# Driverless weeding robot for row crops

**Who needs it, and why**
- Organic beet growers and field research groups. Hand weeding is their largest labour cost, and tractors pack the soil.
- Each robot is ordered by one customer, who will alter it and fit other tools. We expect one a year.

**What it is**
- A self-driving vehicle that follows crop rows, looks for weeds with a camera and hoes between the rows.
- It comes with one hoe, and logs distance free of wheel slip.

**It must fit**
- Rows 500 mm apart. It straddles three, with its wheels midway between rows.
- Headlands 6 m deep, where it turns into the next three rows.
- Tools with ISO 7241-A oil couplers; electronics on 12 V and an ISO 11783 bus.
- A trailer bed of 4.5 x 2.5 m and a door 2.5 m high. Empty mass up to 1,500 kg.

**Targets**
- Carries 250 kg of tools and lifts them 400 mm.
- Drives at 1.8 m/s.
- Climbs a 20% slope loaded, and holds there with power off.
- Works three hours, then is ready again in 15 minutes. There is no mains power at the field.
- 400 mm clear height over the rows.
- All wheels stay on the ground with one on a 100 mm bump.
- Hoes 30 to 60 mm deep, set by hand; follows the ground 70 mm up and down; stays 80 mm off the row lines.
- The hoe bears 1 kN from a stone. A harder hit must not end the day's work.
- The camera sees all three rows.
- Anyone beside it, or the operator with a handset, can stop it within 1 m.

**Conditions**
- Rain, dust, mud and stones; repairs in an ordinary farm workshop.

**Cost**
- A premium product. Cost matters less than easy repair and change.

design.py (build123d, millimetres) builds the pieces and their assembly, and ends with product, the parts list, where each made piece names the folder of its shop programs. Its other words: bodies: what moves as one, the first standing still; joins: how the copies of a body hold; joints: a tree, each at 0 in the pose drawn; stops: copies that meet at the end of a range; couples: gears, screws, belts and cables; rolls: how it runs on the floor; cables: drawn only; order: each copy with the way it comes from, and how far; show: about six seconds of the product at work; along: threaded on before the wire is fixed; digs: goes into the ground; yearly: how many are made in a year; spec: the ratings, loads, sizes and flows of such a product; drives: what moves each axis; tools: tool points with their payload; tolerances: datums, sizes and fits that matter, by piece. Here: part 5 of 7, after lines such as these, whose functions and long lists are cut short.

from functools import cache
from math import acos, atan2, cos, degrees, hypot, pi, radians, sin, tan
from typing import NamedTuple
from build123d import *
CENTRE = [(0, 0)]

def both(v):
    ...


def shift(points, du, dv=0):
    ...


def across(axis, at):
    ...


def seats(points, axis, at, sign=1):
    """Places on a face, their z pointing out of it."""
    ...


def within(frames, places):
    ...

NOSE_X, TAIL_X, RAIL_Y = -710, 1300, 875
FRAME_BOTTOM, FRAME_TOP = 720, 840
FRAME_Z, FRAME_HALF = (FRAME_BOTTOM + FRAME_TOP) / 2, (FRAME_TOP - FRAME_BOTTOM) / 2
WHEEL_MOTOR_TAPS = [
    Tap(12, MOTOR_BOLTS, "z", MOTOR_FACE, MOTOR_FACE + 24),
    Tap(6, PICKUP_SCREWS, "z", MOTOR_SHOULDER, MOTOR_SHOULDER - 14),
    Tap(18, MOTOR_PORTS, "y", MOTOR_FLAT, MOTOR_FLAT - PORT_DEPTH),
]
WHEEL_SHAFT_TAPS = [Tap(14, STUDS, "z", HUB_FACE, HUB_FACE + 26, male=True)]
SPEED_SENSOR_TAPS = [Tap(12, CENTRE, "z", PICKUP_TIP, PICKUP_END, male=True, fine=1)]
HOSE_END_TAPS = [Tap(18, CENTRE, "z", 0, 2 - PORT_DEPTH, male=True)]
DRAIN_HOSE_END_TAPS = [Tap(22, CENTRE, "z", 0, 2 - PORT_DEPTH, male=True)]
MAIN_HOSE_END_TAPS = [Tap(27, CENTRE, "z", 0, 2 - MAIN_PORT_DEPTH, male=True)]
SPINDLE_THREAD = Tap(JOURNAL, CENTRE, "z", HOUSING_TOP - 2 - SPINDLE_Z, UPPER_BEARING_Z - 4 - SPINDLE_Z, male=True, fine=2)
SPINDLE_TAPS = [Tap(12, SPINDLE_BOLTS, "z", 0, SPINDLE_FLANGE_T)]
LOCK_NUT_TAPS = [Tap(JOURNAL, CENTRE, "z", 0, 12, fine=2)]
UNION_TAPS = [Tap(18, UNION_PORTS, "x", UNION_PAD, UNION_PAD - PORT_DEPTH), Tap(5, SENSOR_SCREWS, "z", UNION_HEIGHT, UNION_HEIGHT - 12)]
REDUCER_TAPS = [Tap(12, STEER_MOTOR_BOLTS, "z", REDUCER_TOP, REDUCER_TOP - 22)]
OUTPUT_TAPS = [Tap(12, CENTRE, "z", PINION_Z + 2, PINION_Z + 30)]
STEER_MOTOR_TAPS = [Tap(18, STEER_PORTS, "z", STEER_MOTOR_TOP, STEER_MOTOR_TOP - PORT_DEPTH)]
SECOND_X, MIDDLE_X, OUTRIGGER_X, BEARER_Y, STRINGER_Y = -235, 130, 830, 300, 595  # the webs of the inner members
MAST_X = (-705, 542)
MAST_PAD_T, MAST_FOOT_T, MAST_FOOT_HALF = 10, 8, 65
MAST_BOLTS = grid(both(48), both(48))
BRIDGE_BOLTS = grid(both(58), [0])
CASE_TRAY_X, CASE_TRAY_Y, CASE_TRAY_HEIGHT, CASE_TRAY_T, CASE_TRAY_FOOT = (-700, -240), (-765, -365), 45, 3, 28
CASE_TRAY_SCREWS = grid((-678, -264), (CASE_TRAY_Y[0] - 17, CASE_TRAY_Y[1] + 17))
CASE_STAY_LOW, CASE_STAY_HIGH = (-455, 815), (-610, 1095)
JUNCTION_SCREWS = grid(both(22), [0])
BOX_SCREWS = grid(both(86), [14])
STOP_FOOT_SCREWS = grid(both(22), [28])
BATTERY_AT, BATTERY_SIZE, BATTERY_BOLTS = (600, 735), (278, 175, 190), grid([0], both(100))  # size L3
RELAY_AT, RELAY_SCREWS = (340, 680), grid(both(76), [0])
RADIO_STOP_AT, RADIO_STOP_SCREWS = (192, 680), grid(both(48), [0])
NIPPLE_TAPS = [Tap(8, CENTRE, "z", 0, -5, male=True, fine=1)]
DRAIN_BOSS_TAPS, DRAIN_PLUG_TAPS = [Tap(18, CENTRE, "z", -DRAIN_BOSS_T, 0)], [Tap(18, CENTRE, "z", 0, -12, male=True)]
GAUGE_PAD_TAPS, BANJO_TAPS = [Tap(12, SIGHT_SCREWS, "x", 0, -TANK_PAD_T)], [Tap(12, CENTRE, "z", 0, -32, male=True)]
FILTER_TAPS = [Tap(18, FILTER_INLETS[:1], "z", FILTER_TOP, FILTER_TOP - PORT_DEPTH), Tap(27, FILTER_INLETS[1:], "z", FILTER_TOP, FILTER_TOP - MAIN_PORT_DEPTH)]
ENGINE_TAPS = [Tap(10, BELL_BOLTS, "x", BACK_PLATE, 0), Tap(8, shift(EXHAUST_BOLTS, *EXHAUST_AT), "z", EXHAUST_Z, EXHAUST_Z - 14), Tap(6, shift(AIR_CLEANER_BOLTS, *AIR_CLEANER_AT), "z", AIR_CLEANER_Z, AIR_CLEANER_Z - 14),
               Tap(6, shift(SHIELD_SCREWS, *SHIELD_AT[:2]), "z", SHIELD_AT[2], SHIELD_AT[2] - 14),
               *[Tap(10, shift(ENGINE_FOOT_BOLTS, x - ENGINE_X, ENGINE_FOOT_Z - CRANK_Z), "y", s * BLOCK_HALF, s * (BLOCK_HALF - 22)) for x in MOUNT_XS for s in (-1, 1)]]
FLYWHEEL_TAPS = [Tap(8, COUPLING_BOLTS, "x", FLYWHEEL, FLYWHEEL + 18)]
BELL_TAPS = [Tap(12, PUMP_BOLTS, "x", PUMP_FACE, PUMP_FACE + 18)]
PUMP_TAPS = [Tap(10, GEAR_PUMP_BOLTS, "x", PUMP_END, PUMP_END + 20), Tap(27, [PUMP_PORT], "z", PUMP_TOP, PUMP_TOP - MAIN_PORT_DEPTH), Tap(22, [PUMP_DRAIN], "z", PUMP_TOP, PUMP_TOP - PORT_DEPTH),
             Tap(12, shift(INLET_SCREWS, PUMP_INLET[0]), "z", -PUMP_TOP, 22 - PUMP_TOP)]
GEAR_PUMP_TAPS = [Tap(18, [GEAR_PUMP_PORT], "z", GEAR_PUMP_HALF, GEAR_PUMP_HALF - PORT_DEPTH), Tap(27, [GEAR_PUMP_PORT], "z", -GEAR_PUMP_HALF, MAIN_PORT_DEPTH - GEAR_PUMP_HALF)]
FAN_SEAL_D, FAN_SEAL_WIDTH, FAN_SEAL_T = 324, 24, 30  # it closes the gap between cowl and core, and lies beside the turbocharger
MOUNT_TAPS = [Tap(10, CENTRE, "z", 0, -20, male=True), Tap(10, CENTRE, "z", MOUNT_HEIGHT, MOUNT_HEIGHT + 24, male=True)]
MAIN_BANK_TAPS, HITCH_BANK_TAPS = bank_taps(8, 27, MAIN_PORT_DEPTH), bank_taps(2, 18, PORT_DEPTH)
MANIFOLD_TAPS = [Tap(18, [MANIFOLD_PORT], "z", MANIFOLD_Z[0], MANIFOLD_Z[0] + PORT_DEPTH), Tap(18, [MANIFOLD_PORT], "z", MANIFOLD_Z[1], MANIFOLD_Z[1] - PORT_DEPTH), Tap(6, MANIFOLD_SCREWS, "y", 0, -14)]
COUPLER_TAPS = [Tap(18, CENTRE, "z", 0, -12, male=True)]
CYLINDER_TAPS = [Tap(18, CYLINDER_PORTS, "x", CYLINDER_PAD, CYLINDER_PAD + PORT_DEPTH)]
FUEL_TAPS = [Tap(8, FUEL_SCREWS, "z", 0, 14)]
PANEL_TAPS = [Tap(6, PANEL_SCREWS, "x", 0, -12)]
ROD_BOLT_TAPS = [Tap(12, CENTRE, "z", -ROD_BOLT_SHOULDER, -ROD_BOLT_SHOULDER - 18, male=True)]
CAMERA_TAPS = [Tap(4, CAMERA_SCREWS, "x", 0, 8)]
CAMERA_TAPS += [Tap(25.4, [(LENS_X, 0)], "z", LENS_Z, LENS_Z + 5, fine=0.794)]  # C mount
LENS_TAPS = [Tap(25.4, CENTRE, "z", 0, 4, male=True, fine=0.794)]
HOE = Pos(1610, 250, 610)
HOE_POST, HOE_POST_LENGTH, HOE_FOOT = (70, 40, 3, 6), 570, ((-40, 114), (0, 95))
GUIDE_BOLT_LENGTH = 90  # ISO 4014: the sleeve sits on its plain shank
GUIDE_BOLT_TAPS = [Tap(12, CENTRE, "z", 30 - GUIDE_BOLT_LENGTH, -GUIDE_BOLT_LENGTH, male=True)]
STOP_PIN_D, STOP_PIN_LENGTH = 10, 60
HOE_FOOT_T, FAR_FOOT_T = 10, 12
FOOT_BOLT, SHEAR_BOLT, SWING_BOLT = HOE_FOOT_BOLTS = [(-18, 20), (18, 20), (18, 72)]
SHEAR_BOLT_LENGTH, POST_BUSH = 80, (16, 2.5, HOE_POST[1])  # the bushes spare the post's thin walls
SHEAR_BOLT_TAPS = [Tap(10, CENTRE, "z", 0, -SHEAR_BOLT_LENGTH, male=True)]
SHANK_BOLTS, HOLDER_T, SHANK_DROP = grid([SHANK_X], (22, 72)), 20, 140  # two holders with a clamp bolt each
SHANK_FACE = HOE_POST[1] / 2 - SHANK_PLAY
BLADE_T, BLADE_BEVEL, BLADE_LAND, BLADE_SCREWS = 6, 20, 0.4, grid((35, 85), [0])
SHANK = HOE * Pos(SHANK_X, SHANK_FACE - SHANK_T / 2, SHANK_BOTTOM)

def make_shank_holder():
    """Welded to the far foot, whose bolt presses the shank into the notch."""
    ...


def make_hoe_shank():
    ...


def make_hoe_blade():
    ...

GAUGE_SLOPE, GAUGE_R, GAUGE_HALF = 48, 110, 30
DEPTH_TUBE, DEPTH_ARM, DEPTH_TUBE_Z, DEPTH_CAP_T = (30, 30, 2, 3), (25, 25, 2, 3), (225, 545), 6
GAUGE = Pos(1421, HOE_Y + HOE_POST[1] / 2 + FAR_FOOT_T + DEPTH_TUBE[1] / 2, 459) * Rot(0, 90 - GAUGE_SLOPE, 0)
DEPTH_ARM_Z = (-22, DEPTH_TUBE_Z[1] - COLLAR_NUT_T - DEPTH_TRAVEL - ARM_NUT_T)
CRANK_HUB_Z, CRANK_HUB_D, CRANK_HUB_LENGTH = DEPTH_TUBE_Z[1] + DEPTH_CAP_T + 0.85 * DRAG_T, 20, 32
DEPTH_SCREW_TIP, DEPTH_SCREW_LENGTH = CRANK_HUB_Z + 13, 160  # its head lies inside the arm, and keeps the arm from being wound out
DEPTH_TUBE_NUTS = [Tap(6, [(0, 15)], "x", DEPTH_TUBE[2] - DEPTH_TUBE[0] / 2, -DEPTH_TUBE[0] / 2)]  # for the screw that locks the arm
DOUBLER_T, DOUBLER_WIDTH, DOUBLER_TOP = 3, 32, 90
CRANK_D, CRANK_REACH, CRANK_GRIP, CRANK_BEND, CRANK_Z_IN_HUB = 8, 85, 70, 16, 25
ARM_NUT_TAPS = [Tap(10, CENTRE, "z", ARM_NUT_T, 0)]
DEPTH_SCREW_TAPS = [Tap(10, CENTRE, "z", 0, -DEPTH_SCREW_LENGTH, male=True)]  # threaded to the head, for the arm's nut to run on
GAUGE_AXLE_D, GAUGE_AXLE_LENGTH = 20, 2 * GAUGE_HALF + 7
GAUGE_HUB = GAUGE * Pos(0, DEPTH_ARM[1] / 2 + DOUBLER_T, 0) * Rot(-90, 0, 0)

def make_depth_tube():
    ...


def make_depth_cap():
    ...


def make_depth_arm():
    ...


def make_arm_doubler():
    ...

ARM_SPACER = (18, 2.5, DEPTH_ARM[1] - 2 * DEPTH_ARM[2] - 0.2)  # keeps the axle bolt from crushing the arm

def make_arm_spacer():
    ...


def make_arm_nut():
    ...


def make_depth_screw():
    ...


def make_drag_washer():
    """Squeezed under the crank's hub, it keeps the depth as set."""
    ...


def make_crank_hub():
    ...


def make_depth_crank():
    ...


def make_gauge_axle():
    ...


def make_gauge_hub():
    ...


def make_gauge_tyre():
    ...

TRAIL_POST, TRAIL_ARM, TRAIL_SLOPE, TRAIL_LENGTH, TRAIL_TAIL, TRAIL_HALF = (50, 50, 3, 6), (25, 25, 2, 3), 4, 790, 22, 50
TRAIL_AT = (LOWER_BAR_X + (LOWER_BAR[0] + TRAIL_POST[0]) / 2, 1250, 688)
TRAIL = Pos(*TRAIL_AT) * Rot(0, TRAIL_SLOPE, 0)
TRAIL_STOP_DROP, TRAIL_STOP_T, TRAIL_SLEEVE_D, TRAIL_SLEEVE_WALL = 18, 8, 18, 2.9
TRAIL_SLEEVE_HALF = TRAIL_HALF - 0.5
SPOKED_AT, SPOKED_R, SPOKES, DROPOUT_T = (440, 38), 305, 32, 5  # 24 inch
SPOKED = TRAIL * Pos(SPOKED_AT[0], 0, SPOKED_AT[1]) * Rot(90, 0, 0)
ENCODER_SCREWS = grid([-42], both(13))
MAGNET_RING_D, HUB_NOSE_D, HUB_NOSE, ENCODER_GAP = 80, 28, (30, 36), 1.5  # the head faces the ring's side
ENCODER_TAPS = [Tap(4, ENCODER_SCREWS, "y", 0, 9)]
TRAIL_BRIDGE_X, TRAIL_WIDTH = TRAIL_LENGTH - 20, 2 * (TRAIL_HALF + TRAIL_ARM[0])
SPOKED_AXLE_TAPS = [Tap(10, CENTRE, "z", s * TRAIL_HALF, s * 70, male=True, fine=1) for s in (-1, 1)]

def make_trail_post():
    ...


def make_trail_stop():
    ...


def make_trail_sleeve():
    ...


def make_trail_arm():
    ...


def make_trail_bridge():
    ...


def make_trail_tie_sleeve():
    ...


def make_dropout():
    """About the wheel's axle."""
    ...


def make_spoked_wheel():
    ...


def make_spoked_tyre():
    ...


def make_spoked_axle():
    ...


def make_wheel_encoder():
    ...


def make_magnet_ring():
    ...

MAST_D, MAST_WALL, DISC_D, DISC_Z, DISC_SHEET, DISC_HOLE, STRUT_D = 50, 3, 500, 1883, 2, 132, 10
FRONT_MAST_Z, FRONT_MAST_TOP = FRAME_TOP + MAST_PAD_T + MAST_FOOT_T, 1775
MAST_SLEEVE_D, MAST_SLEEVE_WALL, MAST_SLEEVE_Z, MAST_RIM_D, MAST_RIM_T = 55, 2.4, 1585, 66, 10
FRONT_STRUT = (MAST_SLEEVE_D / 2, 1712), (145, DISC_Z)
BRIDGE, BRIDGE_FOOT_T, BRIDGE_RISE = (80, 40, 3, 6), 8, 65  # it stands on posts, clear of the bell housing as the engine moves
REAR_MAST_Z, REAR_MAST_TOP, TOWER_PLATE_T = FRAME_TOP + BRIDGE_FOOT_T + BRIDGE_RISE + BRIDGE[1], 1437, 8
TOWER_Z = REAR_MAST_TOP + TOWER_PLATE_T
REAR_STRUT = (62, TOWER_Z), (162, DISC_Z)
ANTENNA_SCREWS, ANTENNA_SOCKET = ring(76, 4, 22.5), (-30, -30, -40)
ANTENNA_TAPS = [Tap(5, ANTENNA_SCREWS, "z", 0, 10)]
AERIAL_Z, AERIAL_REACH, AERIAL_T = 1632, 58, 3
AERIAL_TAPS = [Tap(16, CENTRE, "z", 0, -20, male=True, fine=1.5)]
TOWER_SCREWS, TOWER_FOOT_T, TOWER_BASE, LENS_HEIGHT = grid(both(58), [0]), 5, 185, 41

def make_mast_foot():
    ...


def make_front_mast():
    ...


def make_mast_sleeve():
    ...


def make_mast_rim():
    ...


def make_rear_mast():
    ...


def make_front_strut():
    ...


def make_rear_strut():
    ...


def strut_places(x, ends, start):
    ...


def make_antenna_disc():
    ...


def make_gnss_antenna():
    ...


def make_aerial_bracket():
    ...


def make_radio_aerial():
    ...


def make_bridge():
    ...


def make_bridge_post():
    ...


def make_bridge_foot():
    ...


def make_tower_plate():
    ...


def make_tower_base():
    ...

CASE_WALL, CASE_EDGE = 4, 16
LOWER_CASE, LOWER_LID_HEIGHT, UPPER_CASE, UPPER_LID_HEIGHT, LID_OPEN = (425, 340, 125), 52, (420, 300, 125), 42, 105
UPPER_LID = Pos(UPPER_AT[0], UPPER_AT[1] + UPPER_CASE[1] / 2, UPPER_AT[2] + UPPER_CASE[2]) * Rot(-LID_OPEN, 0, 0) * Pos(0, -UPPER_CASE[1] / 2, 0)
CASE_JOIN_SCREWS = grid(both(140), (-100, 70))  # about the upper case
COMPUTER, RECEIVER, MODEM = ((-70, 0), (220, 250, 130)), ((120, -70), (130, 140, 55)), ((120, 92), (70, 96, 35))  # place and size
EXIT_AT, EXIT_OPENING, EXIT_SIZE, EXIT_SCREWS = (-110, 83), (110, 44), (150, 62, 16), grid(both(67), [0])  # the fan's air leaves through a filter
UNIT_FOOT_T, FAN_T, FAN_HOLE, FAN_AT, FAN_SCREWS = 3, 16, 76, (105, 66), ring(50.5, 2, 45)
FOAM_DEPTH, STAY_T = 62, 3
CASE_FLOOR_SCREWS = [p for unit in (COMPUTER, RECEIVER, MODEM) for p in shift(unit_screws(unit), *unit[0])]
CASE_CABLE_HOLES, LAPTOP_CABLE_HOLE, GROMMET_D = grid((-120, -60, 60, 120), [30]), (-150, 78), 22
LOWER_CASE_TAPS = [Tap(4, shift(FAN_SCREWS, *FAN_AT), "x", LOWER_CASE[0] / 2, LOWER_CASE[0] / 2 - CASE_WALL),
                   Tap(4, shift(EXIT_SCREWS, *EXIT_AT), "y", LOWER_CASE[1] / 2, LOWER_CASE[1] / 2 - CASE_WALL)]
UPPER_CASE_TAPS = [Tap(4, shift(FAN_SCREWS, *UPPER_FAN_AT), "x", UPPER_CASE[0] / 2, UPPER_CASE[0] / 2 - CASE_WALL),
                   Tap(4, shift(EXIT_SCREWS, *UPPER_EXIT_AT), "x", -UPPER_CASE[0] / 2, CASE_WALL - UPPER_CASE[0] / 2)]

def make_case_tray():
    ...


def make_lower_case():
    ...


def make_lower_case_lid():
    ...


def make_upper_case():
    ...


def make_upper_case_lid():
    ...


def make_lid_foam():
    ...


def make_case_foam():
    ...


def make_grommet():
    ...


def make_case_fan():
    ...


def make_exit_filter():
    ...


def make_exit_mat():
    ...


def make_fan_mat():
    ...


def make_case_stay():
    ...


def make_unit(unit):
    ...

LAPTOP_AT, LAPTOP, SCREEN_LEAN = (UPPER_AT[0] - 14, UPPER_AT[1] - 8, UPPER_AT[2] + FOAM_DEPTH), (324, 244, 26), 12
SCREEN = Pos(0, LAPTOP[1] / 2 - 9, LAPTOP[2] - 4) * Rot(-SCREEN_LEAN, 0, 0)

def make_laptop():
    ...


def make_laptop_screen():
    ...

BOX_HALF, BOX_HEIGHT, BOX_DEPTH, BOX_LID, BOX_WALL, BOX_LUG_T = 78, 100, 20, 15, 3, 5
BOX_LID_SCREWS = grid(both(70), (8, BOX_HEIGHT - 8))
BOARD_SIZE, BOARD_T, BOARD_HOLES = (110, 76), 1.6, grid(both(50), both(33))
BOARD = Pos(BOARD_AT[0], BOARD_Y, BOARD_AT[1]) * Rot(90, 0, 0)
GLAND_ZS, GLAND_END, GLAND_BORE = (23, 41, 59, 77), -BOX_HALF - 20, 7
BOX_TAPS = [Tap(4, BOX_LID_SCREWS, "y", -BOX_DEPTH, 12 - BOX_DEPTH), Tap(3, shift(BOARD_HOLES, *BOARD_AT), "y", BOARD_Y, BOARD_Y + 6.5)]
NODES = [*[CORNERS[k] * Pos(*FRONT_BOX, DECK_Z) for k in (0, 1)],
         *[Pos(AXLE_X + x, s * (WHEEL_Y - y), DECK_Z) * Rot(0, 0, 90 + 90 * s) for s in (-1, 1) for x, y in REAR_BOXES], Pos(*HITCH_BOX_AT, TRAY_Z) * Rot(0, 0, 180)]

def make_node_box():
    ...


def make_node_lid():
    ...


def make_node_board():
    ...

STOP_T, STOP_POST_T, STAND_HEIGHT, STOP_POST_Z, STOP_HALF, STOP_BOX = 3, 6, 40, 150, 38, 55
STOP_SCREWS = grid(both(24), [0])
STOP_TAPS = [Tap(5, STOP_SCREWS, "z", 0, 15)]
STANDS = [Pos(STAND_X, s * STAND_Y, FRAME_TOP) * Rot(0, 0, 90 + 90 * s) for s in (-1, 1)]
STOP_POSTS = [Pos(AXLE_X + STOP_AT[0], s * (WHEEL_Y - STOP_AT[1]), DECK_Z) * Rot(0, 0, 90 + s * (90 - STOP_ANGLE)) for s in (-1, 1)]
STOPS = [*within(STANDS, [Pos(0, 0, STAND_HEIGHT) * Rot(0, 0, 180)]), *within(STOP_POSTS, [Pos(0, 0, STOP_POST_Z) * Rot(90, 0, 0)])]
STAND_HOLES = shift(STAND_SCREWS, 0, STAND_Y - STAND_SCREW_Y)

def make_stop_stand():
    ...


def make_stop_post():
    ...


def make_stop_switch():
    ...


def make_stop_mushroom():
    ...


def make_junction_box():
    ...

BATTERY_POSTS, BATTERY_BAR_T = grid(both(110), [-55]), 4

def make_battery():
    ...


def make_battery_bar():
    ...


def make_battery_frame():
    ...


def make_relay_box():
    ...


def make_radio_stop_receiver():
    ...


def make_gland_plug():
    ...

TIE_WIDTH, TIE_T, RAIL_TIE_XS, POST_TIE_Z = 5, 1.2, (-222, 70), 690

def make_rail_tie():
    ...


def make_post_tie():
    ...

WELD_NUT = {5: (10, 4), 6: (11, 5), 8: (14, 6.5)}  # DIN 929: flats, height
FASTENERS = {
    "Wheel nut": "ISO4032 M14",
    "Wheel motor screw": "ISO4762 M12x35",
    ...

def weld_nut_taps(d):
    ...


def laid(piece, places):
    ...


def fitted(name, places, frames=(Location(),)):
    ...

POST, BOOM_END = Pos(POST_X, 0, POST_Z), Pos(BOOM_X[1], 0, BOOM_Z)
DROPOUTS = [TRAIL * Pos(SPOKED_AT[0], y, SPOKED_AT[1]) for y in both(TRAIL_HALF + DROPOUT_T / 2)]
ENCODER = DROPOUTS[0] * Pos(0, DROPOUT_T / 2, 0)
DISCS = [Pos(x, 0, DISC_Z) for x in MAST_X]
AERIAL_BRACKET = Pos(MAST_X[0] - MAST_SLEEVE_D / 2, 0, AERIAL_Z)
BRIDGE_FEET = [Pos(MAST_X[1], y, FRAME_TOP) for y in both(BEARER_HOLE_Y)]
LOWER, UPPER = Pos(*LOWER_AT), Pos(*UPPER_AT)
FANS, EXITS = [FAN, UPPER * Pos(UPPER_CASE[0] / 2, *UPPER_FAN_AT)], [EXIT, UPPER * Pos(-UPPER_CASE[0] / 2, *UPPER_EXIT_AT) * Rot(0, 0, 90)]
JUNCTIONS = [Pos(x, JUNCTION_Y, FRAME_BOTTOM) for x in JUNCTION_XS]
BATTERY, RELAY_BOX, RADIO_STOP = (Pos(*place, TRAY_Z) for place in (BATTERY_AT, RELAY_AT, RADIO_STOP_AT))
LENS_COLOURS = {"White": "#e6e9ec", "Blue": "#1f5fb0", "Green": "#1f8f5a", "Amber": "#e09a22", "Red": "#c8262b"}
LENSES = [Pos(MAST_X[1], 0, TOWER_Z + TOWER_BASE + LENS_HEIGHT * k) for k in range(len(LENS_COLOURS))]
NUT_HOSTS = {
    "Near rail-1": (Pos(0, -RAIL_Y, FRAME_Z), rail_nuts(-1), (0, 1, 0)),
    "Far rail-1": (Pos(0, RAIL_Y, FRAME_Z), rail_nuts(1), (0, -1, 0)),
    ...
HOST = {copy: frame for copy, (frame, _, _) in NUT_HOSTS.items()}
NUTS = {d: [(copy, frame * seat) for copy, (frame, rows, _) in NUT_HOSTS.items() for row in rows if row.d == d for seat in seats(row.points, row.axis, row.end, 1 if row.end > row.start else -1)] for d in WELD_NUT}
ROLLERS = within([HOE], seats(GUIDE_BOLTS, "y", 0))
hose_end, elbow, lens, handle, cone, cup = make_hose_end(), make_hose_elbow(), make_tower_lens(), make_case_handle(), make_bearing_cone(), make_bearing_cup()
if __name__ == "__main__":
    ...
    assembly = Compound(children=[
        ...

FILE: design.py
        *fitted("Hoe foot nut", seats([FOOT_BOLT], "y", HOE_POST[2] - HOE_POST[1] / 2) + seats([SHEAR_BOLT], "y", HOE_POST[1] / 2 + FAR_FOOT_T), [HOE]),  # Hoe foot nut
        SHANK * make_hoe_shank(),  # Hoe shank-1
        *laid(make_shank_holder(), [HOE * Pos(x, HOE_POST[1] / 2, z) for x, z in SHANK_BOLTS]),  # Shank holder
        *fitted("Shank bolt", seats(SHANK_BOLTS, "y", SHANK_FACE + 20), [HOE]),  # Shank bolt
        SHANK * make_hoe_blade(),  # Hoe blade-1
        *fitted("Blade screw with thread lock", seats(BLADE_SCREWS, "z", -BLADE_T, -1), [SHANK]),  # Blade screw with thread lock
        HOST["Depth tube-1"] * make_depth_tube(),  # Depth tube-1
        *fitted("Depth lock screw", seats(DEPTH_TUBE_NUTS[0].points, "x", -DEPTH_ARM[0] / 2 - 16, -1), [HOST["Depth tube-1"]]),  # Depth lock screw
        GAUGE * Pos(0, 0, DEPTH_TUBE_Z[1]) * make_depth_cap(),  # Depth cap-1
        GAUGE * make_depth_arm(),  # Depth arm-1
        *laid(make_arm_doubler(), [GAUGE * Pos(0, y, 0) for y in both((DEPTH_ARM[1] + DOUBLER_T) / 2)]),  # Arm doubler
        GAUGE * Pos(0, ARM_SPACER[2] / 2, 0) * Rot(90, 0, 0) * make_arm_spacer(),  # Arm spacer-1
        GAUGE * Pos(0, 0, DEPTH_ARM_Z[1]) * make_arm_nut(),  # Arm nut-1
        GAUGE * seats(CENTRE, "z", DEPTH_SCREW_TIP - DEPTH_SCREW_LENGTH, -1)[0] * make_depth_screw(),  # Depth screw-1
        *fitted("Depth collar nut", seats(CENTRE, "z", DEPTH_TUBE_Z[1], -1), [GAUGE]),  # Depth collar nut
        GAUGE * Pos(0, 0, DEPTH_TUBE_Z[1] + DEPTH_CAP_T) * make_drag_washer(),  # Drag washer-1
        GAUGE * Pos(0, 0, CRANK_HUB_Z) * make_crank_hub(),  # Crank hub-1
        *fitted("Crank set screw", seats([(0, CRANK_HUB_Z + 7)], "y", 11), [GAUGE]),  # Crank set screw
        GAUGE * Pos(0, 0, CRANK_HUB_Z + CRANK_Z_IN_HUB) * make_depth_crank(),  # Depth crank-1
        GAUGE_HUB * make_gauge_axle(),  # Gauge axle-1
        GAUGE_HUB * Pos(0, 0, GAUGE_HALF + 6.5) * make_gauge_hub(),  # Gauge hub-1
        GAUGE_HUB * Pos(0, 0, GAUGE_HALF + 6.5) * make_gauge_tyre(),  # Gauge tyre-1
        *fitted("Gauge bolt", seats(CENTRE, "z", -DEPTH_ARM[1] - 2 * DOUBLER_T, -1), [GAUGE_HUB]),  # Gauge bolt
        *fitted("Gauge washer", seats(CENTRE, "z", GAUGE_AXLE_LENGTH), [GAUGE_HUB]),  # Gauge washer
        *fitted("Gauge nut", seats(CENTRE, "z", GAUGE_AXLE_LENGTH + 2.5), [GAUGE_HUB]),  # Gauge nut
        # measuring wheel
        Pos(*TRAIL_AT) * make_trail_post(),  # Trail post-1
        Pos(*TRAIL_AT) * Pos(0, 0, -TRAIL_STOP_DROP) * make_trail_stop(),  # Trail stop-1
        Pos(*TRAIL_AT) * Pos(0, TRAIL_SLEEVE_HALF, 0) * Rot(90, 0, 0) * make_trail_sleeve(),  # Trail sleeve-1
        *laid(make_trail_arm(), [TRAIL * Pos(0, y, 0) for y in both(TRAIL_HALF + TRAIL_ARM[0] / 2)]),  # Trail arm
        TRAIL * Pos(TRAIL_BRIDGE_X, 0, 0) * make_trail_bridge(),  # Trail bridge-1
        TRAIL * seats([(TRAIL_BRIDGE_X, 0)], "y", -TRAIL_WIDTH / 2)[0] * make_trail_tie_sleeve(),  # Trail tie sleeve-1
        *fitted("Trail tie bolt", seats([(TRAIL_BRIDGE_X, 0)], "y", -TRAIL_HALF - TRAIL_ARM[0], -1), [TRAIL]),  # Trail tie bolt
        *fitted("Trail tie nut", seats([(TRAIL_BRIDGE_X, 0)], "y", TRAIL_HALF + TRAIL_ARM[0]), [TRAIL]),  # Trail tie nut
        *fitted("Trail bolt", seats(CENTRE, "y", -TRAIL_HALF - TRAIL_ARM[0], -1), [TRAIL]),  # Trail bolt
        *fitted("Trail nut", seats(CENTRE, "y", TRAIL_HALF + TRAIL_ARM[0]), [TRAIL]),  # Trail nut
        *laid(make_dropout(), DROPOUTS),  # Dropout
        SPOKED * make_spoked_wheel(),  # Spoked wheel-1
        SPOKED * make_spoked_tyre(),  # Spoked tyre-1
        SPOKED * make_spoked_axle(),  # Spoked axle-1
        *fitted("Spoked wheel nut", [p for s in (-1, 1) for p in seats(CENTRE, "z", s * (TRAIL_HALF + DROPOUT_T), s)], [SPOKED]),  # Spoked wheel nut
        SPOKED * Pos(0, 0, HUB_NOSE[0]) * make_magnet_ring(),  # Magnet ring-1
        ENCODER * make_wheel_encoder(),  # Wheel encoder-1
        *fitted("Encoder screw", seats(ENCODER_SCREWS, "y", -DROPOUT_T, -1), [ENCODER]),  # Encoder screw
        # antenna masts
        Pos(MAST_X[0], 0, FRONT_MAST_Z - MAST_FOOT_T) * make_mast_foot(),  # Mast foot-1
        Pos(MAST_X[0], 0, FRONT_MAST_Z) * make_front_mast(),  # Front mast-1
        Pos(MAST_X[0], 0, MAST_SLEEVE_Z) * make_mast_sleeve(),  # Mast sleeve-1
        Pos(MAST_X[0], 0, MAST_SLEEVE_Z - MAST_RIM_T) * make_mast_rim(),  # Mast rim-1
        *laid(make_front_strut(), strut_places(MAST_X[0], FRONT_STRUT, 0)),  # Front strut
        *laid(make_bridge_foot(), BRIDGE_FEET),  # Bridge foot
        *laid(make_bridge_post(), within(BRIDGE_FEET, [Pos(0, 0, BRIDGE_FOOT_T)])),  # Bridge post
        Pos(MAST_X[1], 0, REAR_MAST_Z - BRIDGE[1] / 2) * make_bridge(),  # Bridge-1
        Pos(MAST_X[1], 0, REAR_MAST_Z) * make_rear_mast(),  # Rear mast-1
        Pos(MAST_X[1], 0, REAR_MAST_TOP) * make_tower_plate(),  # Tower plate-1
        *laid(make_rear_strut(), strut_places(MAST_X[1], REAR_STRUT, 45)),  # Rear strut
        *fitted("Mast screw", seats(shift(MAST_BOLTS, MAST_X[0]), "z", FRONT_MAST_Z)),  # Mast screw
        *fitted("Bridge screw", seats(BRIDGE_BOLTS, "z", BRIDGE_FOOT_T), BRIDGE_FEET),  # Bridge screw
        *laid(make_antenna_disc(), DISCS),  # Antenna disc
        *laid(make_gnss_antenna(), within(DISCS, [Pos(0, 0, DISC_SHEET)])),  # GNSS antenna
        *fitted("Antenna screw", seats(ANTENNA_SCREWS, "z", 0, -1), DISCS),  # Antenna screw
        AERIAL_BRACKET * make_aerial_bracket(),  # Aerial bracket-1
        AERIAL_BRACKET * Pos(-AERIAL_REACH, 0, 0) * make_radio_aerial(),  # Radio aerial-1
        *fitted("Aerial nut", seats([(-AERIAL_REACH, 0)], "z", -AERIAL_T, -1), [AERIAL_BRACKET]),  # Aerial nut
        Pos(MAST_X[1], 0, TOWER_Z) * make_tower_base(),  # Tower base-1
        LENSES[0] * lens,  # White lens-1
        LENSES[1] * lens,  # Blue lens-1
        LENSES[2] * lens,  # Green lens-1
        LENSES[3] * lens,  # Amber lens-1
        LENSES[4] * lens,  # Red lens-1
        *fitted("Tower screw", seats(shift(TOWER_SCREWS, MAST_X[1]), "z", TOWER_Z + TOWER_FOOT_T)),  # Tower screw
        # computer cases
        HOST["Case tray-1"] * make_case_tray(),  # Case tray-1
        *fitted("Tray screw", seats(CASE_TRAY_SCREWS, "z", FRAME_TOP + CASE_TRAY_T) + seats([CASE_STAY_LOW], "x", SECOND_X + STAY_T)),  # Tray screw
        LOWER * make_lower_case(),  # Lower case-1
        LOWER * Pos(0, 0, LOWER_CASE[2]) * make_lower_case_lid(),  # Lower case lid-1
        LOWER * Pos(0, -LOWER_CASE[1] / 2 - 2, LOWER_CASE[2] - 42) * handle,  # Lower case handle-1
        LOWER * Pos(*COMPUTER[0], CASE_WALL) * make_unit(COMPUTER),  # Real-time computer-1
        LOWER * Pos(*RECEIVER[0], CASE_WALL) * make_unit(RECEIVER),  # GNSS receiver-1
        LOWER * Pos(*MODEM[0], CASE_WALL) * make_unit(MODEM),  # Radio modem-1
        *fitted("Computer screw", seats(CASE_FLOOR_SCREWS, "z", CASE_WALL + UNIT_FOOT_T), [LOWER]),  # Computer screw
        *laid(make_case_fan(), FANS),  # Case fan
        *laid(make_fan_mat(), FANS),  # Fan mat
        *laid(make_exit_filter(), EXITS),  # Exit filter
        *laid(make_exit_mat(), EXITS),  # Exit mat
        *fitted("Fan screw", [p for fan, outlet in zip(FANS, EXITS) for p in within([fan], seats(FAN_SCREWS, "x", FAN_T)) + within([outlet], seats(EXIT_SCREWS, "y", EXIT_SIZE[2]))]),  # Fan screw
        UPPER * make_upper_case(),  # Upper case-1
        UPPER_LID * make_upper_case_lid(),  # Upper case lid-1
        UPPER_LID * make_lid_foam(),  # Lid foam-1
        UPPER * Pos(0, -UPPER_CASE[1] / 2 - 2, UPPER_CASE[2] - 42) * handle,  # Upper case handle-1
        *fitted("Case screw", seats(CASE_JOIN_SCREWS, "z", CASE_WALL), [UPPER]),  # Case screw
        *fitted("Case nut", seats(CASE_JOIN_SCREWS, "z", -CASE_WALL, -1), [UPPER]),  # Case nut
        *laid(make_grommet(), within([LOWER], seats(CASE_CABLE_HOLES, "y", LOWER_CASE[1] / 2)) + within([UPPER], seats([LAPTOP_CABLE_HOLE], "y", UPPER_CASE[1] / 2))),  # Grommet
        UPPER * make_case_foam(),  # Case foam-1
        Pos(*LAPTOP_AT) * make_laptop(),  # Laptop-1
        Pos(*LAPTOP_AT) * SCREEN * make_laptop_screen(),  # Laptop screen-1
        Pos(SECOND_X, *CASE_STAY_LOW) * make_case_stay(),  # Case stay-1
        *fitted("Stay screw", seats([CASE_STAY_HIGH], "x", SECOND_X + STAY_T)),  # Stay screw
        *fitted("Stay nut", seats([CASE_STAY_HIGH], "x", SECOND_X - CASE_WALL, -1)),  # Stay nut
        # electrics
        *laid(make_node_box(), NODES),  # Node box
        *laid(make_node_lid(), NODES),  # Node lid
        *laid(make_node_board(), within(NODES, [BOARD])),  # Node board
        *fitted("Board screw", seats(BOARD_HOLES, "z", BOARD_T), within(NODES, [BOARD])),  # Board screw
        *fitted("Lid screw", seats(BOX_LID_SCREWS, "y", -BOX_DEPTH - BOX_LID, -1), NODES),  # Lid screw
        *fitted("Box screw", within(NODES, seats(BOX_SCREWS, "z", BOX_LUG_T)) + within([RELAY_BOX], seats(RELAY_SCREWS, "z", 4)) + within([RADIO_STOP], seats(RADIO_STOP_SCREWS, "z", 4))),  # Box screw
        *laid(make_stop_stand(), STANDS),  # Stop stand
        *laid(make_stop_post(), STOP_POSTS),  # Stop post
        *fitted("Stop bracket screw", within(STANDS, seats(STAND_HOLES, "z", STOP_T)) + within(STOP_POSTS, seats(STOP_FOOT_SCREWS, "z", STOP_POST_T))),  # Stop bracket screw
        *laid(make_stop_switch(), STOPS),  # Emergency stop switch
        *laid(make_stop_mushroom(), STOPS),  # Emergency stop button
        *fitted("Switch screw", within(STOPS[:2], seats(STOP_SCREWS, "z", -STOP_T, -1)) + within(STOPS[2:], seats(STOP_SCREWS, "z", -STOP_POST_T, -1))),  # Switch screw
        *laid(make_junction_box(), JUNCTIONS),  # Junction box
        *fitted("Junction screw", seats(JUNCTION_SCREWS, "z", -50, -1), JUNCTIONS),  # Junction screw
        BATTERY * make_battery_frame(),  # Battery frame-1
        BATTERY * make_battery(),  # Battery-1
        BATTERY * Pos(0, 0, BATTERY_SIZE[2]) * make_battery_bar(),  # Battery bar-1
        *fitted("Battery bolt", seats(BATTERY_BOLTS, "z", BATTERY_SIZE[2] + BATTERY_BAR_T), [BATTERY]),  # Battery bolt
        RELAY_BOX * make_relay_box(),  # Relay box-1
        RADIO_STOP * make_radio_stop_receiver(),  # Radio stop receiver-1
        NODES[1] * seats([(0, GLAND_ZS[1])], "x", GLAND_END, -1)[0] * make_gland_plug(),  # Gland plug-1
        *laid(make_rail_tie(), [Pos(x, -RAIL_Y, FRAME_Z) for x in RAIL_TIE_XS]),  # Rail tie
        POST * Pos(0, 0, POST_TIE_Z) * make_post_tie(),  # Post tie-1
    ])

# ---------------------------------------------------------------- pieces

GALVANISED, ZINC, BRIGHT = "galvanised steel", "zinc steel", "steel"
GREY, DARK, BLACK, BLUE, RED = "#959ca1 paint", "#343c41 paint", "#1d2022 paint", "#1d3c78 paint", "#8f1f27 paint"
LIGHT, SILVER, YELLOW_ZINC = "#a9afb3 paint", "#d3d6d9 paint", "#c9c29a paint"
S235, S355, CRMO, BRONZE = "mild steel S235", "structural steel S355", "alloy steel 42CrMo4", "phosphor bronze"

MADE = {
    (S355, GALVANISED): "Near rail, Far rail, Nose member, Second member, Middle member, Tail member, Near bearer, Far bearer, Outrigger, Stringer, Front spine, Middle spine, Torsion tube, Hitch backer, "
                        "Shear plate, Corner deck, Rock stop, Pivot pin, Pivot collar",
    (S235, GALVANISED): "Valve tray, Battery tray, Battery frame, Mast pad, Mast saddle, Case tray, Gear guard, Guard end",
    (S235, LIGHT): "Tank trough, Tank end, Tank lid, Suction stub, Drain boss, Leak oil boss, Tank hatch",  # painted outside only: no zinc or paint lies in the oil
    (S235, BRIGHT): "Suction pipe, Suction foot, Vortex plate, Pipe saddle, Tank baffle, Hatch ring, Switch pad, Gauge pad, Leak oil pipe",
    (S235, ZINC): "Toothed ring, Pickup plate, Pinion washer, Pivot cap, Battery bar, Depth crank, Crank hub, Gauge axle, Arm spacer, Trail tie sleeve, Tank sleeve, Tank washer",
    (CRMO, ZINC): "Guide roller",
    ("hardened shaft steel", BRIGHT): "Roller sleeve",
    (S355, "blackened steel"): "Drive sleeve",
    (S235, GREY): "Axle trough, Axle lid, Axle cap, Stop stand, Cage rod",
    (S355, GREY): "Axle deck, Pivot tube, Bearing housing, Cage collar, Manifold bracket, Stop post",
    (S355, DARK): "Leg plate, Leg cheek, Leg top, Leg nose, Hitch foot, Upper tie, Lower tie, Cylinder shelf, Trunnion block, Shelf gusset, Fuel shelf, Fuel gusset, Panel arm, Carriage side, Cross tube, "
                  "Coupler plate, Rod lug, Toolbar, Toolbar cap, Lower bar, Lower bar cap, Drop tube, Drop plate, Bar clamp, Post plate, Trail post, Trail stop, Trail sleeve, Engine foot",
    (CRMO, DARK): "Hoe shank",
    (S235, DARK): "Leg cover, Aerial bracket, Upright, Upright band, Mast foot, Front mast, Mast sleeve, Mast rim, Front strut, Bridge foot, Bridge post, Bridge, Rear mast, Tower plate, Rear strut, Antenna disc",
    (S235, BLUE): "Hoe back, Hoe clamp, Guide plate, Near hoe foot, Far hoe foot, Shank holder, Depth tube, Depth cap, Depth arm, Arm doubler, Arm nut",
    (S355, BLUE): "Hoe post, Post bush",
    (S235, RED): "Trail arm, Trail bridge, Dropout",
    (CRMO, "blackened steel"): "Spindle, Steering gear, Steering pinion, Seal sleeve",
    ("wear steel 450 HB", DARK): "Hoe blade",
    (BRONZE, "bronze"): "Pivot bush, Slide block",
    ("aluminium 6063-T6", "aluminium"): "Camera post, Camera boom",
    ("aluminium 5052-H32", "aluminium"): "Camera plate, Case stay, Heat shield",
    ("rubber NBR", "black rubber"): "Hatch gasket, Chafe strip",
    ("FR4", "green plastic"): "Node board",
}

ROAD_WHEEL = "steel wheel 5.00 x 12, 5 x 140, with traction tyre 6.5/80-12"
WHEEL_MOTOR = "hydraulic radial piston wheel motor 225 cm3, 570 Nm at 180 bar, with tapered roller bearings, face seal, overcentre valves and spring-applied disc brake 700 Nm"
STEER_MOTOR = "hydraulic orbital motor 32 cm3, 45 Nm at 100 bar, SAE A flange"
REDUCER = "planetary reducer 6:1, 600 Nm"
BEARING = "tapered roller bearing 32014 X, 70 x 110 x 25"
UNION = "hydraulic rotary union, two channels and drain, 250 bar, with cable bore"
ANGLE_SENSOR = "hollow-shaft absolute Hall angle encoder 360 deg, 0.5 to 4.5 V, IP67"
DIESEL = "turbocharged four-cylinder diesel engine 1.5 l, 31.3 kW at 3000 rpm, with guarded fan, starter, run solenoid and 12 V 60 A alternator"
MAIN_PUMP = "load-sensing axial piston pump 45 cm3, 250 bar, with torque limiter 70 Nm and stroke stop 35 cm3, SAE B flange"
GEAR_PUMP = "gear pump 8 cm3, 160 bar, SAE A flange"
VALVE_ACTUATORS = "12 V ratiometric actuators with fault monitoring: the spool centres at a command under 15% or over 85% of the supply"
MAIN_VALVES = "load-sensing flow-sharing proportional valve bank, 8 sections, relief valve 210 bar, wheel sections with motor spools, steering sections closed and limited to 120 bar, " + VALVE_ACTUATORS
HITCH_VALVES = "proportional valve bank, 2 sections, open centre, relief valve 160 bar, lowering port limited to 50 bar, " + VALVE_ACTUATORS
LIFT_CYLINDER = "double-acting hydraulic cylinder 40/25 x 500, 160 bar, with head trunnion, load-holding valve and built-in position encoder"
HOSE_END = "hydraulic hose end DN10 with adapter M18 x 1.5"
ENGINE_PANEL = "engine panel with key switch, two gauges and four lamps"
TOWER = "signal tower 70 mm, five colours, 12 V, on a base with CAN node"
LOWER_FLIGHT_CASE, UPPER_FLIGHT_CASE = "aluminium flight case 425 x 340 x 177", "aluminium laptop case 420 x 300 x 167 with lid stay"
ENCLOSURE = "polycarbonate enclosure IP66 156 x 100 x 55 with clear lid, brass inserts, four glands and pressure vent"
FILTER_FAN, EXIT_FILTER = "filter fan 80 mm 12 V 2 W with finger guard and mat, IP54", "louvred exit filter 150 x 62 with mat, IP54"
STOP_SWITCH = "emergency stop palm switch, latching, normally closed, IP66"
BICYCLE_WHEEL, GAUGE_WHEEL, COMPUTER_LAPTOP = "bicycle front wheel 24 inch with tyre and ball bearing hub", "gauge wheel 220 x 60 with plain bearing", "laptop 15 inch with IEEE 1394 and CAN"

BOUGHT = {  # what is ordered, finish, grams, threads
    "Tyre": (ROAD_WHEEL, "#2b2b2a rubber", 7500, []),
    "Rim": (ROAD_WHEEL, SILVER, 6000, []),
    "Wheel motor": (WHEEL_MOTOR, DARK, 19000, WHEEL_MOTOR_TAPS),
    "Wheel motor shaft": (WHEEL_MOTOR, LIGHT, 7000, WHEEL_SHAFT_TAPS),
    "Speed sensor": ("magnetoresistive gear tooth sensor M12 x 1, wheel encoder", "stainless steel", 45, SPEED_SENSOR_TAPS),
    "Bearing cup": (BEARING, BRIGHT, 260, []),
    "Bearing cone": (BEARING, BRIGHT, 580, []),
    "Shaft seal": ("radial shaft seal 85 x 110 x 12 NBR", "black rubber", 70, []),
    "Bearing lock nut": ("self-locking shaft nut KM14, M70 x 2", BRIGHT, 240, LOCK_NUT_TAPS),
    "Gear key": ("parallel key DIN 6885 A 20 x 12 x 45", BRIGHT, 77, []),
    "Pinion key": ("parallel key DIN 6885 A 12 x 8 x 40", BRIGHT, 28, []),
    "Union body": (UNION, "#4a4f4c paint", 4200, UNION_TAPS),
    "Union rotor": (UNION, YELLOW_ZINC, 2000, []),
    "Angle sensor": (ANGLE_SENSOR, "#4a4f4c paint", 370, []),
    "Angle sensor hub": (ANGLE_SENSOR, "black plastic", 30, []),
    "Reducer housing": (REDUCER, LIGHT, 13000, REDUCER_TAPS),
    "Reducer output": (REDUCER, BRIGHT, 6000, OUTPUT_TAPS),
    "Reducer sun": (REDUCER, BRIGHT, 1200, []),

    "Steering motor": (STEER_MOTOR, LIGHT, 4300, STEER_MOTOR_TAPS),
    "Steering motor shaft": (STEER_MOTOR, BRIGHT, 700, []),
    **{f"{where} hose end": (HOSE_END, YELLOW_ZINC, 140, HOSE_END_TAPS) for where in ("Column", "Valve", "Line")},
    "Wheel hose end": ("hydraulic hose end DN6 with adapter M18 x 1.5", YELLOW_ZINC, 120, HOSE_END_TAPS),
    "Drain hose end": ("hydraulic hose end DN16 with adapter M22 x 1.5", YELLOW_ZINC, 200, DRAIN_HOSE_END_TAPS),
    "Main hose end": ("hydraulic hose end DN19 with adapter M27 x 2", YELLOW_ZINC, 320, MAIN_HOSE_END_TAPS),
    "Top seal": ("radial shaft seal 65 x 80 x 8 NBR", "black rubber", 25, []),
    **{f"{which} nipple": ("grease nipple DIN 71412 A M8 x 1", ZINC, 5, NIPPLE_TAPS) for which in ("Grease", "Housing", "Slide")},
    "Banjo bolt": ("banjo bolt M12 x 32 with O-rings, for the sight gauge", ZINC, 35, BANJO_TAPS),
    "Grommet": ("rubber grommet for a hole of 22 and a wall of 4", "black rubber", 3, []),
    **{f"M{d} weld nut": (f"hexagon weld nut DIN 929 M{d}", GALVANISED, grams, weld_nut_taps(d)) for d, grams in ((5, 2), (6, 3), (8, 5))},
    **{f"{where} hose elbow": ("hydraulic swivel elbow DN10 with adapter M18 x 1.5", YELLOW_ZINC, 190, HOSE_END_TAPS) for where in ("Steering", "Lift")},
    "Quick coupler": ("hydraulic quick coupler ISO 7241 A, bulkhead M18 x 1.5", YELLOW_ZINC, 170, COUPLER_TAPS),
    "Tool socket": ("ISO 11783 implement bus breakaway socket with cap and automatic terminator", "black plastic", 400, []),
    "Suction clamp": ("heavy-duty double hose clip for DN50 suction hose", YELLOW_ZINC, 350, []),
    "Suction hose elbow": ("flanged hose elbow SAE 1 1/2 inch with O-ring, for DN50 suction hose", YELLOW_ZINC, 1900, []),
    "Oil level switch": ("oil level and temperature switch, flanged", "#b8321f plastic", 300, []),
    "Drain plug": ("magnetic drain plug DIN 910 M18 x 1.5 with sealing ring", ZINC, 50, DRAIN_PLUG_TAPS),
    "Tank cushion": ("rubber cushion with neck 36 x 14 x 10, 60 Shore A", "black rubber", 11, []),
    "Sight gauge": ("oil sight gauge 127 mm", "#3a2422 plastic", 200, []),
    "Return filter": ("tank-top return filter 160 l/min, 10 micron, with drain ports", "aluminium", 1800, FILTER_TAPS),
    "Filler breather": ("filler breather with strainer", BLACK, 400, []),
    "Engine": (DIESEL, "#23282b paint", 94000, ENGINE_TAPS),
    "Crankshaft": (DIESEL, BRIGHT, 24000, FLYWHEEL_TAPS),
    "Pump coupling": ("flywheel flange coupling, splined hub", "black plastic", 1400, []),
    "Bell housing": ("bell housing with SAE B pump pad", "#23282b paint", 6000, BELL_TAPS),
    "Main pump": (MAIN_PUMP, BLACK, 17000, PUMP_TAPS),
    "Main pump shaft": (MAIN_PUMP, BRIGHT, 4000, []),
    "Gear pump": (GEAR_PUMP, BLACK, 2900, GEAR_PUMP_TAPS),
    "Gear pump shaft": (GEAR_PUMP, BRIGHT, 400, []),
    "Engine mount": ("anti-vibration mount 50 x 40, studs M10", BLACK, 220, MOUNT_TAPS),
    "Silencer": ("upright exhaust silencer 100 mm", "#2a2b2d paint", 4000, []),
    "Air cleaner": ("dry air cleaner with bracket", "black plastic", 1200, []),
    "Radiator": ("engine radiator with oil cooler", BLACK, 10000, []),
    "Fan seal": (f"soft bulb seal ring {FAN_SEAL_D} x {FAN_SEAL_D - 2 * FAN_SEAL_WIDTH} x {FAN_SEAL_T}, silica cloth over a hollow Inconel mesh, 700 C", "black fabric", 200, []),  # bonded to the radiator with silicone
    "Main valve bank": (MAIN_VALVES, "#9da2a3 paint", 33000, MAIN_BANK_TAPS),
    "Main valve actuators": (MAIN_VALVES, "black plastic", 7200, []),
    "Hitch valve bank": (HITCH_VALVES, "#9da2a3 paint", 11500, HITCH_BANK_TAPS),
    "Hitch valve actuators": (HITCH_VALVES, "black plastic", 1800, []),
    "Check valve": ("cartridge check valve in line body, 40 l/min", "aluminium", 700, MANIFOLD_TAPS),
    "Cylinder barrel": (LIFT_CYLINDER, "#c0282e paint", 5200, CYLINDER_TAPS),
    "Cylinder rod": (LIFT_CYLINDER, "chrome", 2700, []),
    "Rod bolt": ("shoulder screw ISO 7379 16 x 55, M12, 12.9", "blackened steel", 135, ROD_BOLT_TAPS),
    "Fuel tank": ("moulded diesel tank 15 l with cap and level sender", "#24292a plastic", 2000, FUEL_TAPS),
    "Engine panel": (ENGINE_PANEL, "#1f2324 plastic", 1100, PANEL_TAPS),
    "Panel dial": (ENGINE_PANEL, "#8e979c plastic", 60, []),
    "Panel lamp": (ENGINE_PANEL, "#9a9c98 plastic", 8, []),
    "Camera": ("colour camera 659 x 494, IEEE 1394, C mount", "#5a2430 paint", 120, CAMERA_TAPS),
    "Camera lens": ("C-mount lens 4.8 mm", "black plastic", 90, LENS_TAPS),
    "Guide bolt": (f"hexagon bolt ISO 4014 M12 x {GUIDE_BOLT_LENGTH}, 8.8", ZINC, 94, GUIDE_BOLT_TAPS),
    "Depth screw": (f"fully threaded socket head screw M10 x {DEPTH_SCREW_LENGTH}, 8.8, head to DIN 912, thread up to the head", ZINC, 88, DEPTH_SCREW_TAPS),
    "Shear bolt": (f"hexagon screw ISO 4018 M10 x {SHEAR_BOLT_LENGTH}, class 4.6 and no stronger", ZINC, 52, SHEAR_BOLT_TAPS),
    "Needle bearing": ("drawn cup needle bearing HK 2020-2RS, 20 x 26 x 20, sealed and greased, static rating 20 kN", BRIGHT, 24, []),
    "Thrust washer": ("hardened thrust washer AS 2035, 20 x 35 x 1", BRIGHT, 5, []),
    "Drag washer": ("rubber washer 10.5 x 20 x 2", "black rubber", 1, []),
    "Stop pin": (f"slotted spring pin ISO 8752 {STOP_PIN_D} x {STOP_PIN_LENGTH}", "stainless steel", 23, []),
    "Gauge hub": (GAUGE_WHEEL, "#b3202a plastic", 450, []),
    "Gauge tyre": (GAUGE_WHEEL, "black rubber", 1100, []),
    "Spoked wheel": (BICYCLE_WHEEL, "aluminium", 800, []),
    "Spoked tyre": (BICYCLE_WHEEL, "#3a3733 rubber", 650, []),
    "Spoked axle": (BICYCLE_WHEEL, BRIGHT, 120, SPOKED_AXLE_TAPS),
    "Wheel encoder": ("magnetic encoder head for a hub ring, gap 0.5 to 2.5, IP67", "#70757a plastic", 40, ENCODER_TAPS),
    "Magnet ring": ("axial magnet ring 80 x 28 x 6 on a steel carrier, 48 poles", "blackened steel", 120, []),
    "GNSS antenna": ("dual-frequency GNSS antenna", "#c8cbc8 plastic", 500, ANTENNA_TAPS),
    "Radio aerial": ("ground-plane radio aerial", "#2c3338 plastic", 350, AERIAL_TAPS),
    "Tower base": (TOWER, "#c9ced0 plastic", 600, []),
    **{f"{name} lens": (TOWER, f"{colour} plastic", 70, []) for name, colour in LENS_COLOURS.items()},
    "Lower case": (LOWER_FLIGHT_CASE, "aluminium", 2400, LOWER_CASE_TAPS),  # both cases are bought plain; their holes and slots are cut when they are fitted
    "Lower case lid": (LOWER_FLIGHT_CASE, "aluminium", 1300, []),
    "Lower case handle": (LOWER_FLIGHT_CASE, "#22332b plastic", 90, []),
    "Upper case": (UPPER_FLIGHT_CASE, "aluminium", 2100, UPPER_CASE_TAPS),
    "Upper case lid": (UPPER_FLIGHT_CASE, "aluminium", 1000, []),
    "Upper case handle": (UPPER_FLIGHT_CASE, "#22332b plastic", 90, []),
    "Lid foam": (UPPER_FLIGHT_CASE, "#151718 plastic", 130, []),
    "Case foam": ("foam insert for the laptop case", "#151718 plastic", 200, []),
    "Real-time computer": ("PXI real-time computer with CAN and RS232, 12 V 60 W", "#b9bcbd paint", 5000, []),
    "GNSS receiver": ("dual-antenna RTK receiver, 12 V 6 W", "aluminium", 1000, []),
    "Radio modem": ("radio modem for handset and RTK corrections, 12 V 3 W", "aluminium", 300, []),
    "Case fan": (FILTER_FAN, "black plastic", 90, []),
    "Fan mat": (FILTER_FAN, "#8d9192 plastic", 2, []),
    "Exit filter": (EXIT_FILTER, "black plastic", 80, []),
    "Exit mat": (EXIT_FILTER, "#8d9192 plastic", 3, []),
    "Laptop": (COMPUTER_LAPTOP, "#c4c7cb plastic", 2400, []),
    "Laptop screen": (COMPUTER_LAPTOP, "#6c6a75 plastic", 300, []),
    "Node box": (ENCLOSURE, "#cfd2d2 plastic", 220, BOX_TAPS),
    "Node lid": (ENCLOSURE, "clear", 70, []),
    "Emergency stop switch": (STOP_SWITCH, "#d5d8d6 plastic", 260, STOP_TAPS),
    "Emergency stop button": (STOP_SWITCH, "#d8242c plastic", 60, []),
    "Junction box": ("sealed junction box for the valve leads", "#d9d6b4 plastic", 120, []),
    "Battery": ("lead-acid starter battery 12 V 70 Ah", "black plastic", 17500, []),
    "Relay box": ("fuse and relay box with isolator, two monitored stop relays 30 A in series, 12 V regulator, a 2 A fuse for the bus and a 10 A fuse for the tool socket", "black plastic", 1000, []),
    "Radio stop receiver": ("safety radio receiver for the handset's emergency stop, two relay contacts, 12 V 3 W, IP66", "#d5d8d6 plastic", 450, []),
    "Gland plug": ("sealing plug 7 mm for an unused cable gland", "black plastic", 1, []),
    **{f"{where} tie": ("nylon cable tie 4.8 mm", "#eceeea plastic", 2, []) for where in ("Rail", "Post")},
}


def threads(taps):
    point = lambda tap, p, at: [round(v, 3) for v in across(tap.axis, at).from_local_coords(p)]
    return [{"male": tap.male, "d": tap.d, "pitch": tap.pitch, "from": point(tap, p, tap.start), "to": point(tap, p, tap.end)} for tap in taps for p in tap.points]


PIECES = {name: {"folder": name.lower().replace(" ", "_"), "material": material, "finish": finish} for (material, finish), names in MADE.items() for name in names.split(", ")}
PIECES |= {name: {"bought": what, "finish": finish, "grams": grams, "threads": threads(taps)} for name, (what, finish, grams, taps) in BOUGHT.items()}
PIECES |= {name: {"bought": designation} for name, designation in FASTENERS.items()}
PIECES["Spindle"]["threads"] = threads([SPINDLE_THREAD, *SPINDLE_TAPS])
for name in ("Rail tie", "Post tie"):
    PIECES[name]["flexible"] = True
PIECES["Arm nut"]["threads"] = threads(ARM_NUT_TAPS)
for name, material in {"Tyre": "rubber NR", "Gauge tyre": "rubber NR", "Spoked tyre": "rubber NR", "Shaft seal": "rubber NBR", "Top seal": "rubber NBR", "Tank cushion": "rubber NBR", "Grommet": "rubber EPDM",
                       **{f"M{d} weld nut": S235 for d in WELD_NUT}, "Drag washer": "rubber EPDM", **dict.fromkeys(("Case foam", "Lid foam", "Fan mat", "Exit mat"), "foam"), "Fan seal": "fabric", "Rail tie": "PA6", "Post tie": "PA6"}.items():
    PIECES[name]["material"] = material


# ---------------------------------------------------------------- bodies, joins and joints

UP, DOWN, AHEAD, ASTERN, NEAR, FAR = (0, 0, 1), (0, 0, -1), (-1, 0, 0), (1, 0, 0), (0, -1, 0), (0, 1, 0)
MODULES = ["front near", "front far", "rear near", "rear far"]
CARRIERS = ["axle", "axle", "frame", "frame"]


def lot(names, k=0):
    """Copies by name: "Pin x4" is four of them, and k takes a later lot of the same size; "Pin-3" is that one copy."""
    found = []
    for name, _, count in (n.partition(" x") for n in names.split(", ")):
        found += [name] if name[-1].isdigit() else [f"{name}-{k * int(count or 1) + i + 1}" for i in range(int(count or 1))]
    return found


def at(frame, x=0, y=0, z=0):
    return [round(v, 3) for v in (frame * Pos(x, y, z)).position]


def way(frame, x=0, y=0, z=1):
    return [round(v, 6) for v in (frame * Pos(x, y, z)).position - frame.position]


def against(direction):
    return [-v for v in direction]


def nuts_on(host):
    return [f"M{d} weld nut-{k}" for d, nuts in NUTS.items() for k, (copy, _) in enumerate(nuts, 1) if copy == host]


COLUMN = ("Bearing housing, Housing nipple, Housing screw x4, Bearing cup x2, Shaft seal, Cage collar, Top seal, Collar dowel, Collar bolt x2, Cage rod x4, Cage screw x4, Union body, Angle sensor, Angle sensor screw x2, "
          "Reducer housing, Reducer bolt x4, Steering motor, Steering motor screw x2, Column hose end x2, Steering hose elbow x2")
LEG = ("Spindle, Steering gear, Gear key, Seal sleeve, Bearing cone x2, Bearing lock nut, Drive sleeve, Union rotor, Rotor set screw x2, Angle sensor hub, Leg plate, Leg cheek x2, Leg top, Leg nose, Leg cover, "
       "Cover screw x4, Spindle screw x6, Wheel motor, Wheel motor screw x6, Wheel hose end x2, Pickup plate, Pickup screw x2, Speed sensor x2, Sensor nut x4")
NODE = "Node box, Node lid, Node board, Board screw x4, Lid screw x4, Box screw x2"

BODIES = {
    "frame": lot("Near rail"),
    "axle": lot("Axle trough, Axle deck x2, Axle lid, Axle cap x2, Axle cap screw x6, Pivot tube, Grease nipple, Pivot bush x2, Gland plug") + [c for k in (0, 1) for c in lot(f"{COLUMN}, {NODE}", k)],
    "crank": lot("Crankshaft, Pump coupling, Coupling screw x4, Main pump shaft, Gear pump shaft"),
    "carriage": lot("Carriage side x2, Slide block x4, Slide screw x8, Cross tube, Rod lug x2, Rod bolt, Rod washer, Rod nut, Cylinder rod, Toolbar, Toolbar cap x2, Lower bar, Lower bar cap x2, Drop tube x2, "
                    "Drop plate x2, Bar clamp x2, Bar clamp bolt x8, Post plate, Camera post, Profile washer x6, Post screw x4, Camera boom, Boom screw x2, Camera plate, Camera plate screw, Camera, Camera lens, "
                    "Camera screw x2, Hoe back, Hoe clamp, Hoe clamp bolt x4, Guide plate x2, Roller sleeve x3, Thrust washer x6, Guide bolt x3, Guide washer x3, Guide nut x3, "
                    "Trail post, Trail stop, Trail sleeve, Post tie"),
    "hoe": lot("Hoe post, Post bush x2, Stop pin, Near hoe foot, Far hoe foot, Hoe foot bolt, Shear bolt, Swing bolt with thread lock, Hoe foot nut x2, "
               "Shank holder x2, Shank bolt x2, Depth tube, Depth lock screw, Depth cap, Drag washer") + nuts_on("Depth tube-1"),
    **{f"guide roller {k + 1}": lot("Guide roller, Needle bearing x2", k) for k in range(len(ROLLERS))},
    "shank": lot("Hoe shank, Hoe blade, Blade screw with thread lock x2"),
    "depth crank": lot("Depth screw, Depth collar nut, Crank hub, Crank set screw, Depth crank"),
    "depth arm": lot("Depth arm, Arm doubler x2, Arm nut, Arm spacer, Gauge axle, Gauge bolt, Gauge washer, Gauge nut"),
    "gauge wheel": lot("Gauge hub, Gauge tyre"),
    "trail arm": lot("Trail arm x2, Trail bridge, Trail tie sleeve, Trail tie bolt, Trail tie nut, Dropout x2, Trail bolt, Trail nut, Spoked axle, Spoked wheel nut x2, Wheel encoder, Encoder screw x2"),
    "measuring wheel": lot("Spoked wheel, Spoked tyre, Magnet ring"),
}
for k, module in enumerate(MODULES):
    BODIES |= {f"{module} leg": lot(LEG, k),
               f"{module} wheel": lot("Wheel motor shaft, Toothed ring, Rim, Tyre, Wheel nut x5", k),
               f"{module} pinion": lot("Reducer output, Steering pinion, Pinion key, Pinion washer, Pinion screw with thread lock", k),
               f"{module} rotor": lot("Reducer sun, Steering motor shaft", k)}


def joined(how, first, others, k=0):
    return [[a, b, how] for a in lot(first, k) for b in lot(others, k)]


def welded(first, others, k=0):
    return joined("weld", first, others, k)


JOINS = [
    *[[host, nut, "weld"] for host in NUT_HOSTS for nut in nuts_on(host)],
    *welded("Front spine x2", "Nose member, Second member"), *welded("Middle spine x2", "Second member, Middle member"), *welded("Hitch backer x2", "Tail member"),
    *welded("Near rail, Far rail", "Nose member, Second member, Middle member, Tail member"), *welded("Shear plate", "Nose member, Second member, Front spine x2"),
    *welded("Near bearer, Far bearer", "Middle member, Tail member"), *welded("Torsion tube", "Near rail, Far rail, Middle spine x2"),
    *[j for k, side in enumerate(("Near", "Far")) for j in welded("Outrigger", f"{side} rail-1, {side} bearer-1, Stringer", k) + welded("Stringer", "Tail member-1", k)
      + welded("Corner deck", f"{side} rail-1, Outrigger, Stringer, Tail member-1", k)],
    *welded("Valve tray", "Near rail, Middle member"), *welded("Battery tray", "Far rail, Middle member, Battery frame"),
    *welded("Nose member", "Mast pad, Rock stop x2, Pivot pin, Pivot collar"), *welded("Second member", "Pivot pin"), *welded("Mast saddle", "Mast pad, Pivot pin"),
    *welded("Axle trough", "Axle deck x2, Axle lid, Pivot tube"), *joined("glue", "Pivot bush x2", "Pivot tube"),
    *welded("Tank trough", "Tank end x2, Tank lid, Suction stub, Pipe saddle, Tank baffle, Drain boss, Hatch ring, Switch pad, Gauge pad"), *welded("Tank lid", "Tank end x2, Leak oil boss, Leak oil pipe"),
    *welded("Suction pipe", "Suction stub, Suction foot, Pipe saddle"), *welded("Suction foot", "Vortex plate"), *joined("glue", "Chafe strip x2", "Tank trough"),
    *joined("clamp", "Suction clamp-1", "Suction stub"), *joined("clamp", "Suction clamp-2", "Suction hose elbow"),  # they clamp the suction hose on these
    *[j for k in range(4) for j in welded("Leg cheek x2", "Leg plate, Leg top, Leg nose", k) + welded("Leg top", "Leg nose", k) + joined("press", "Bearing cup x2, Shaft seal, Collar dowel", "Bearing housing", k)
      + joined("press", "Top seal", "Cage collar", k) + joined("press", "Angle sensor hub", "Union rotor", k)],
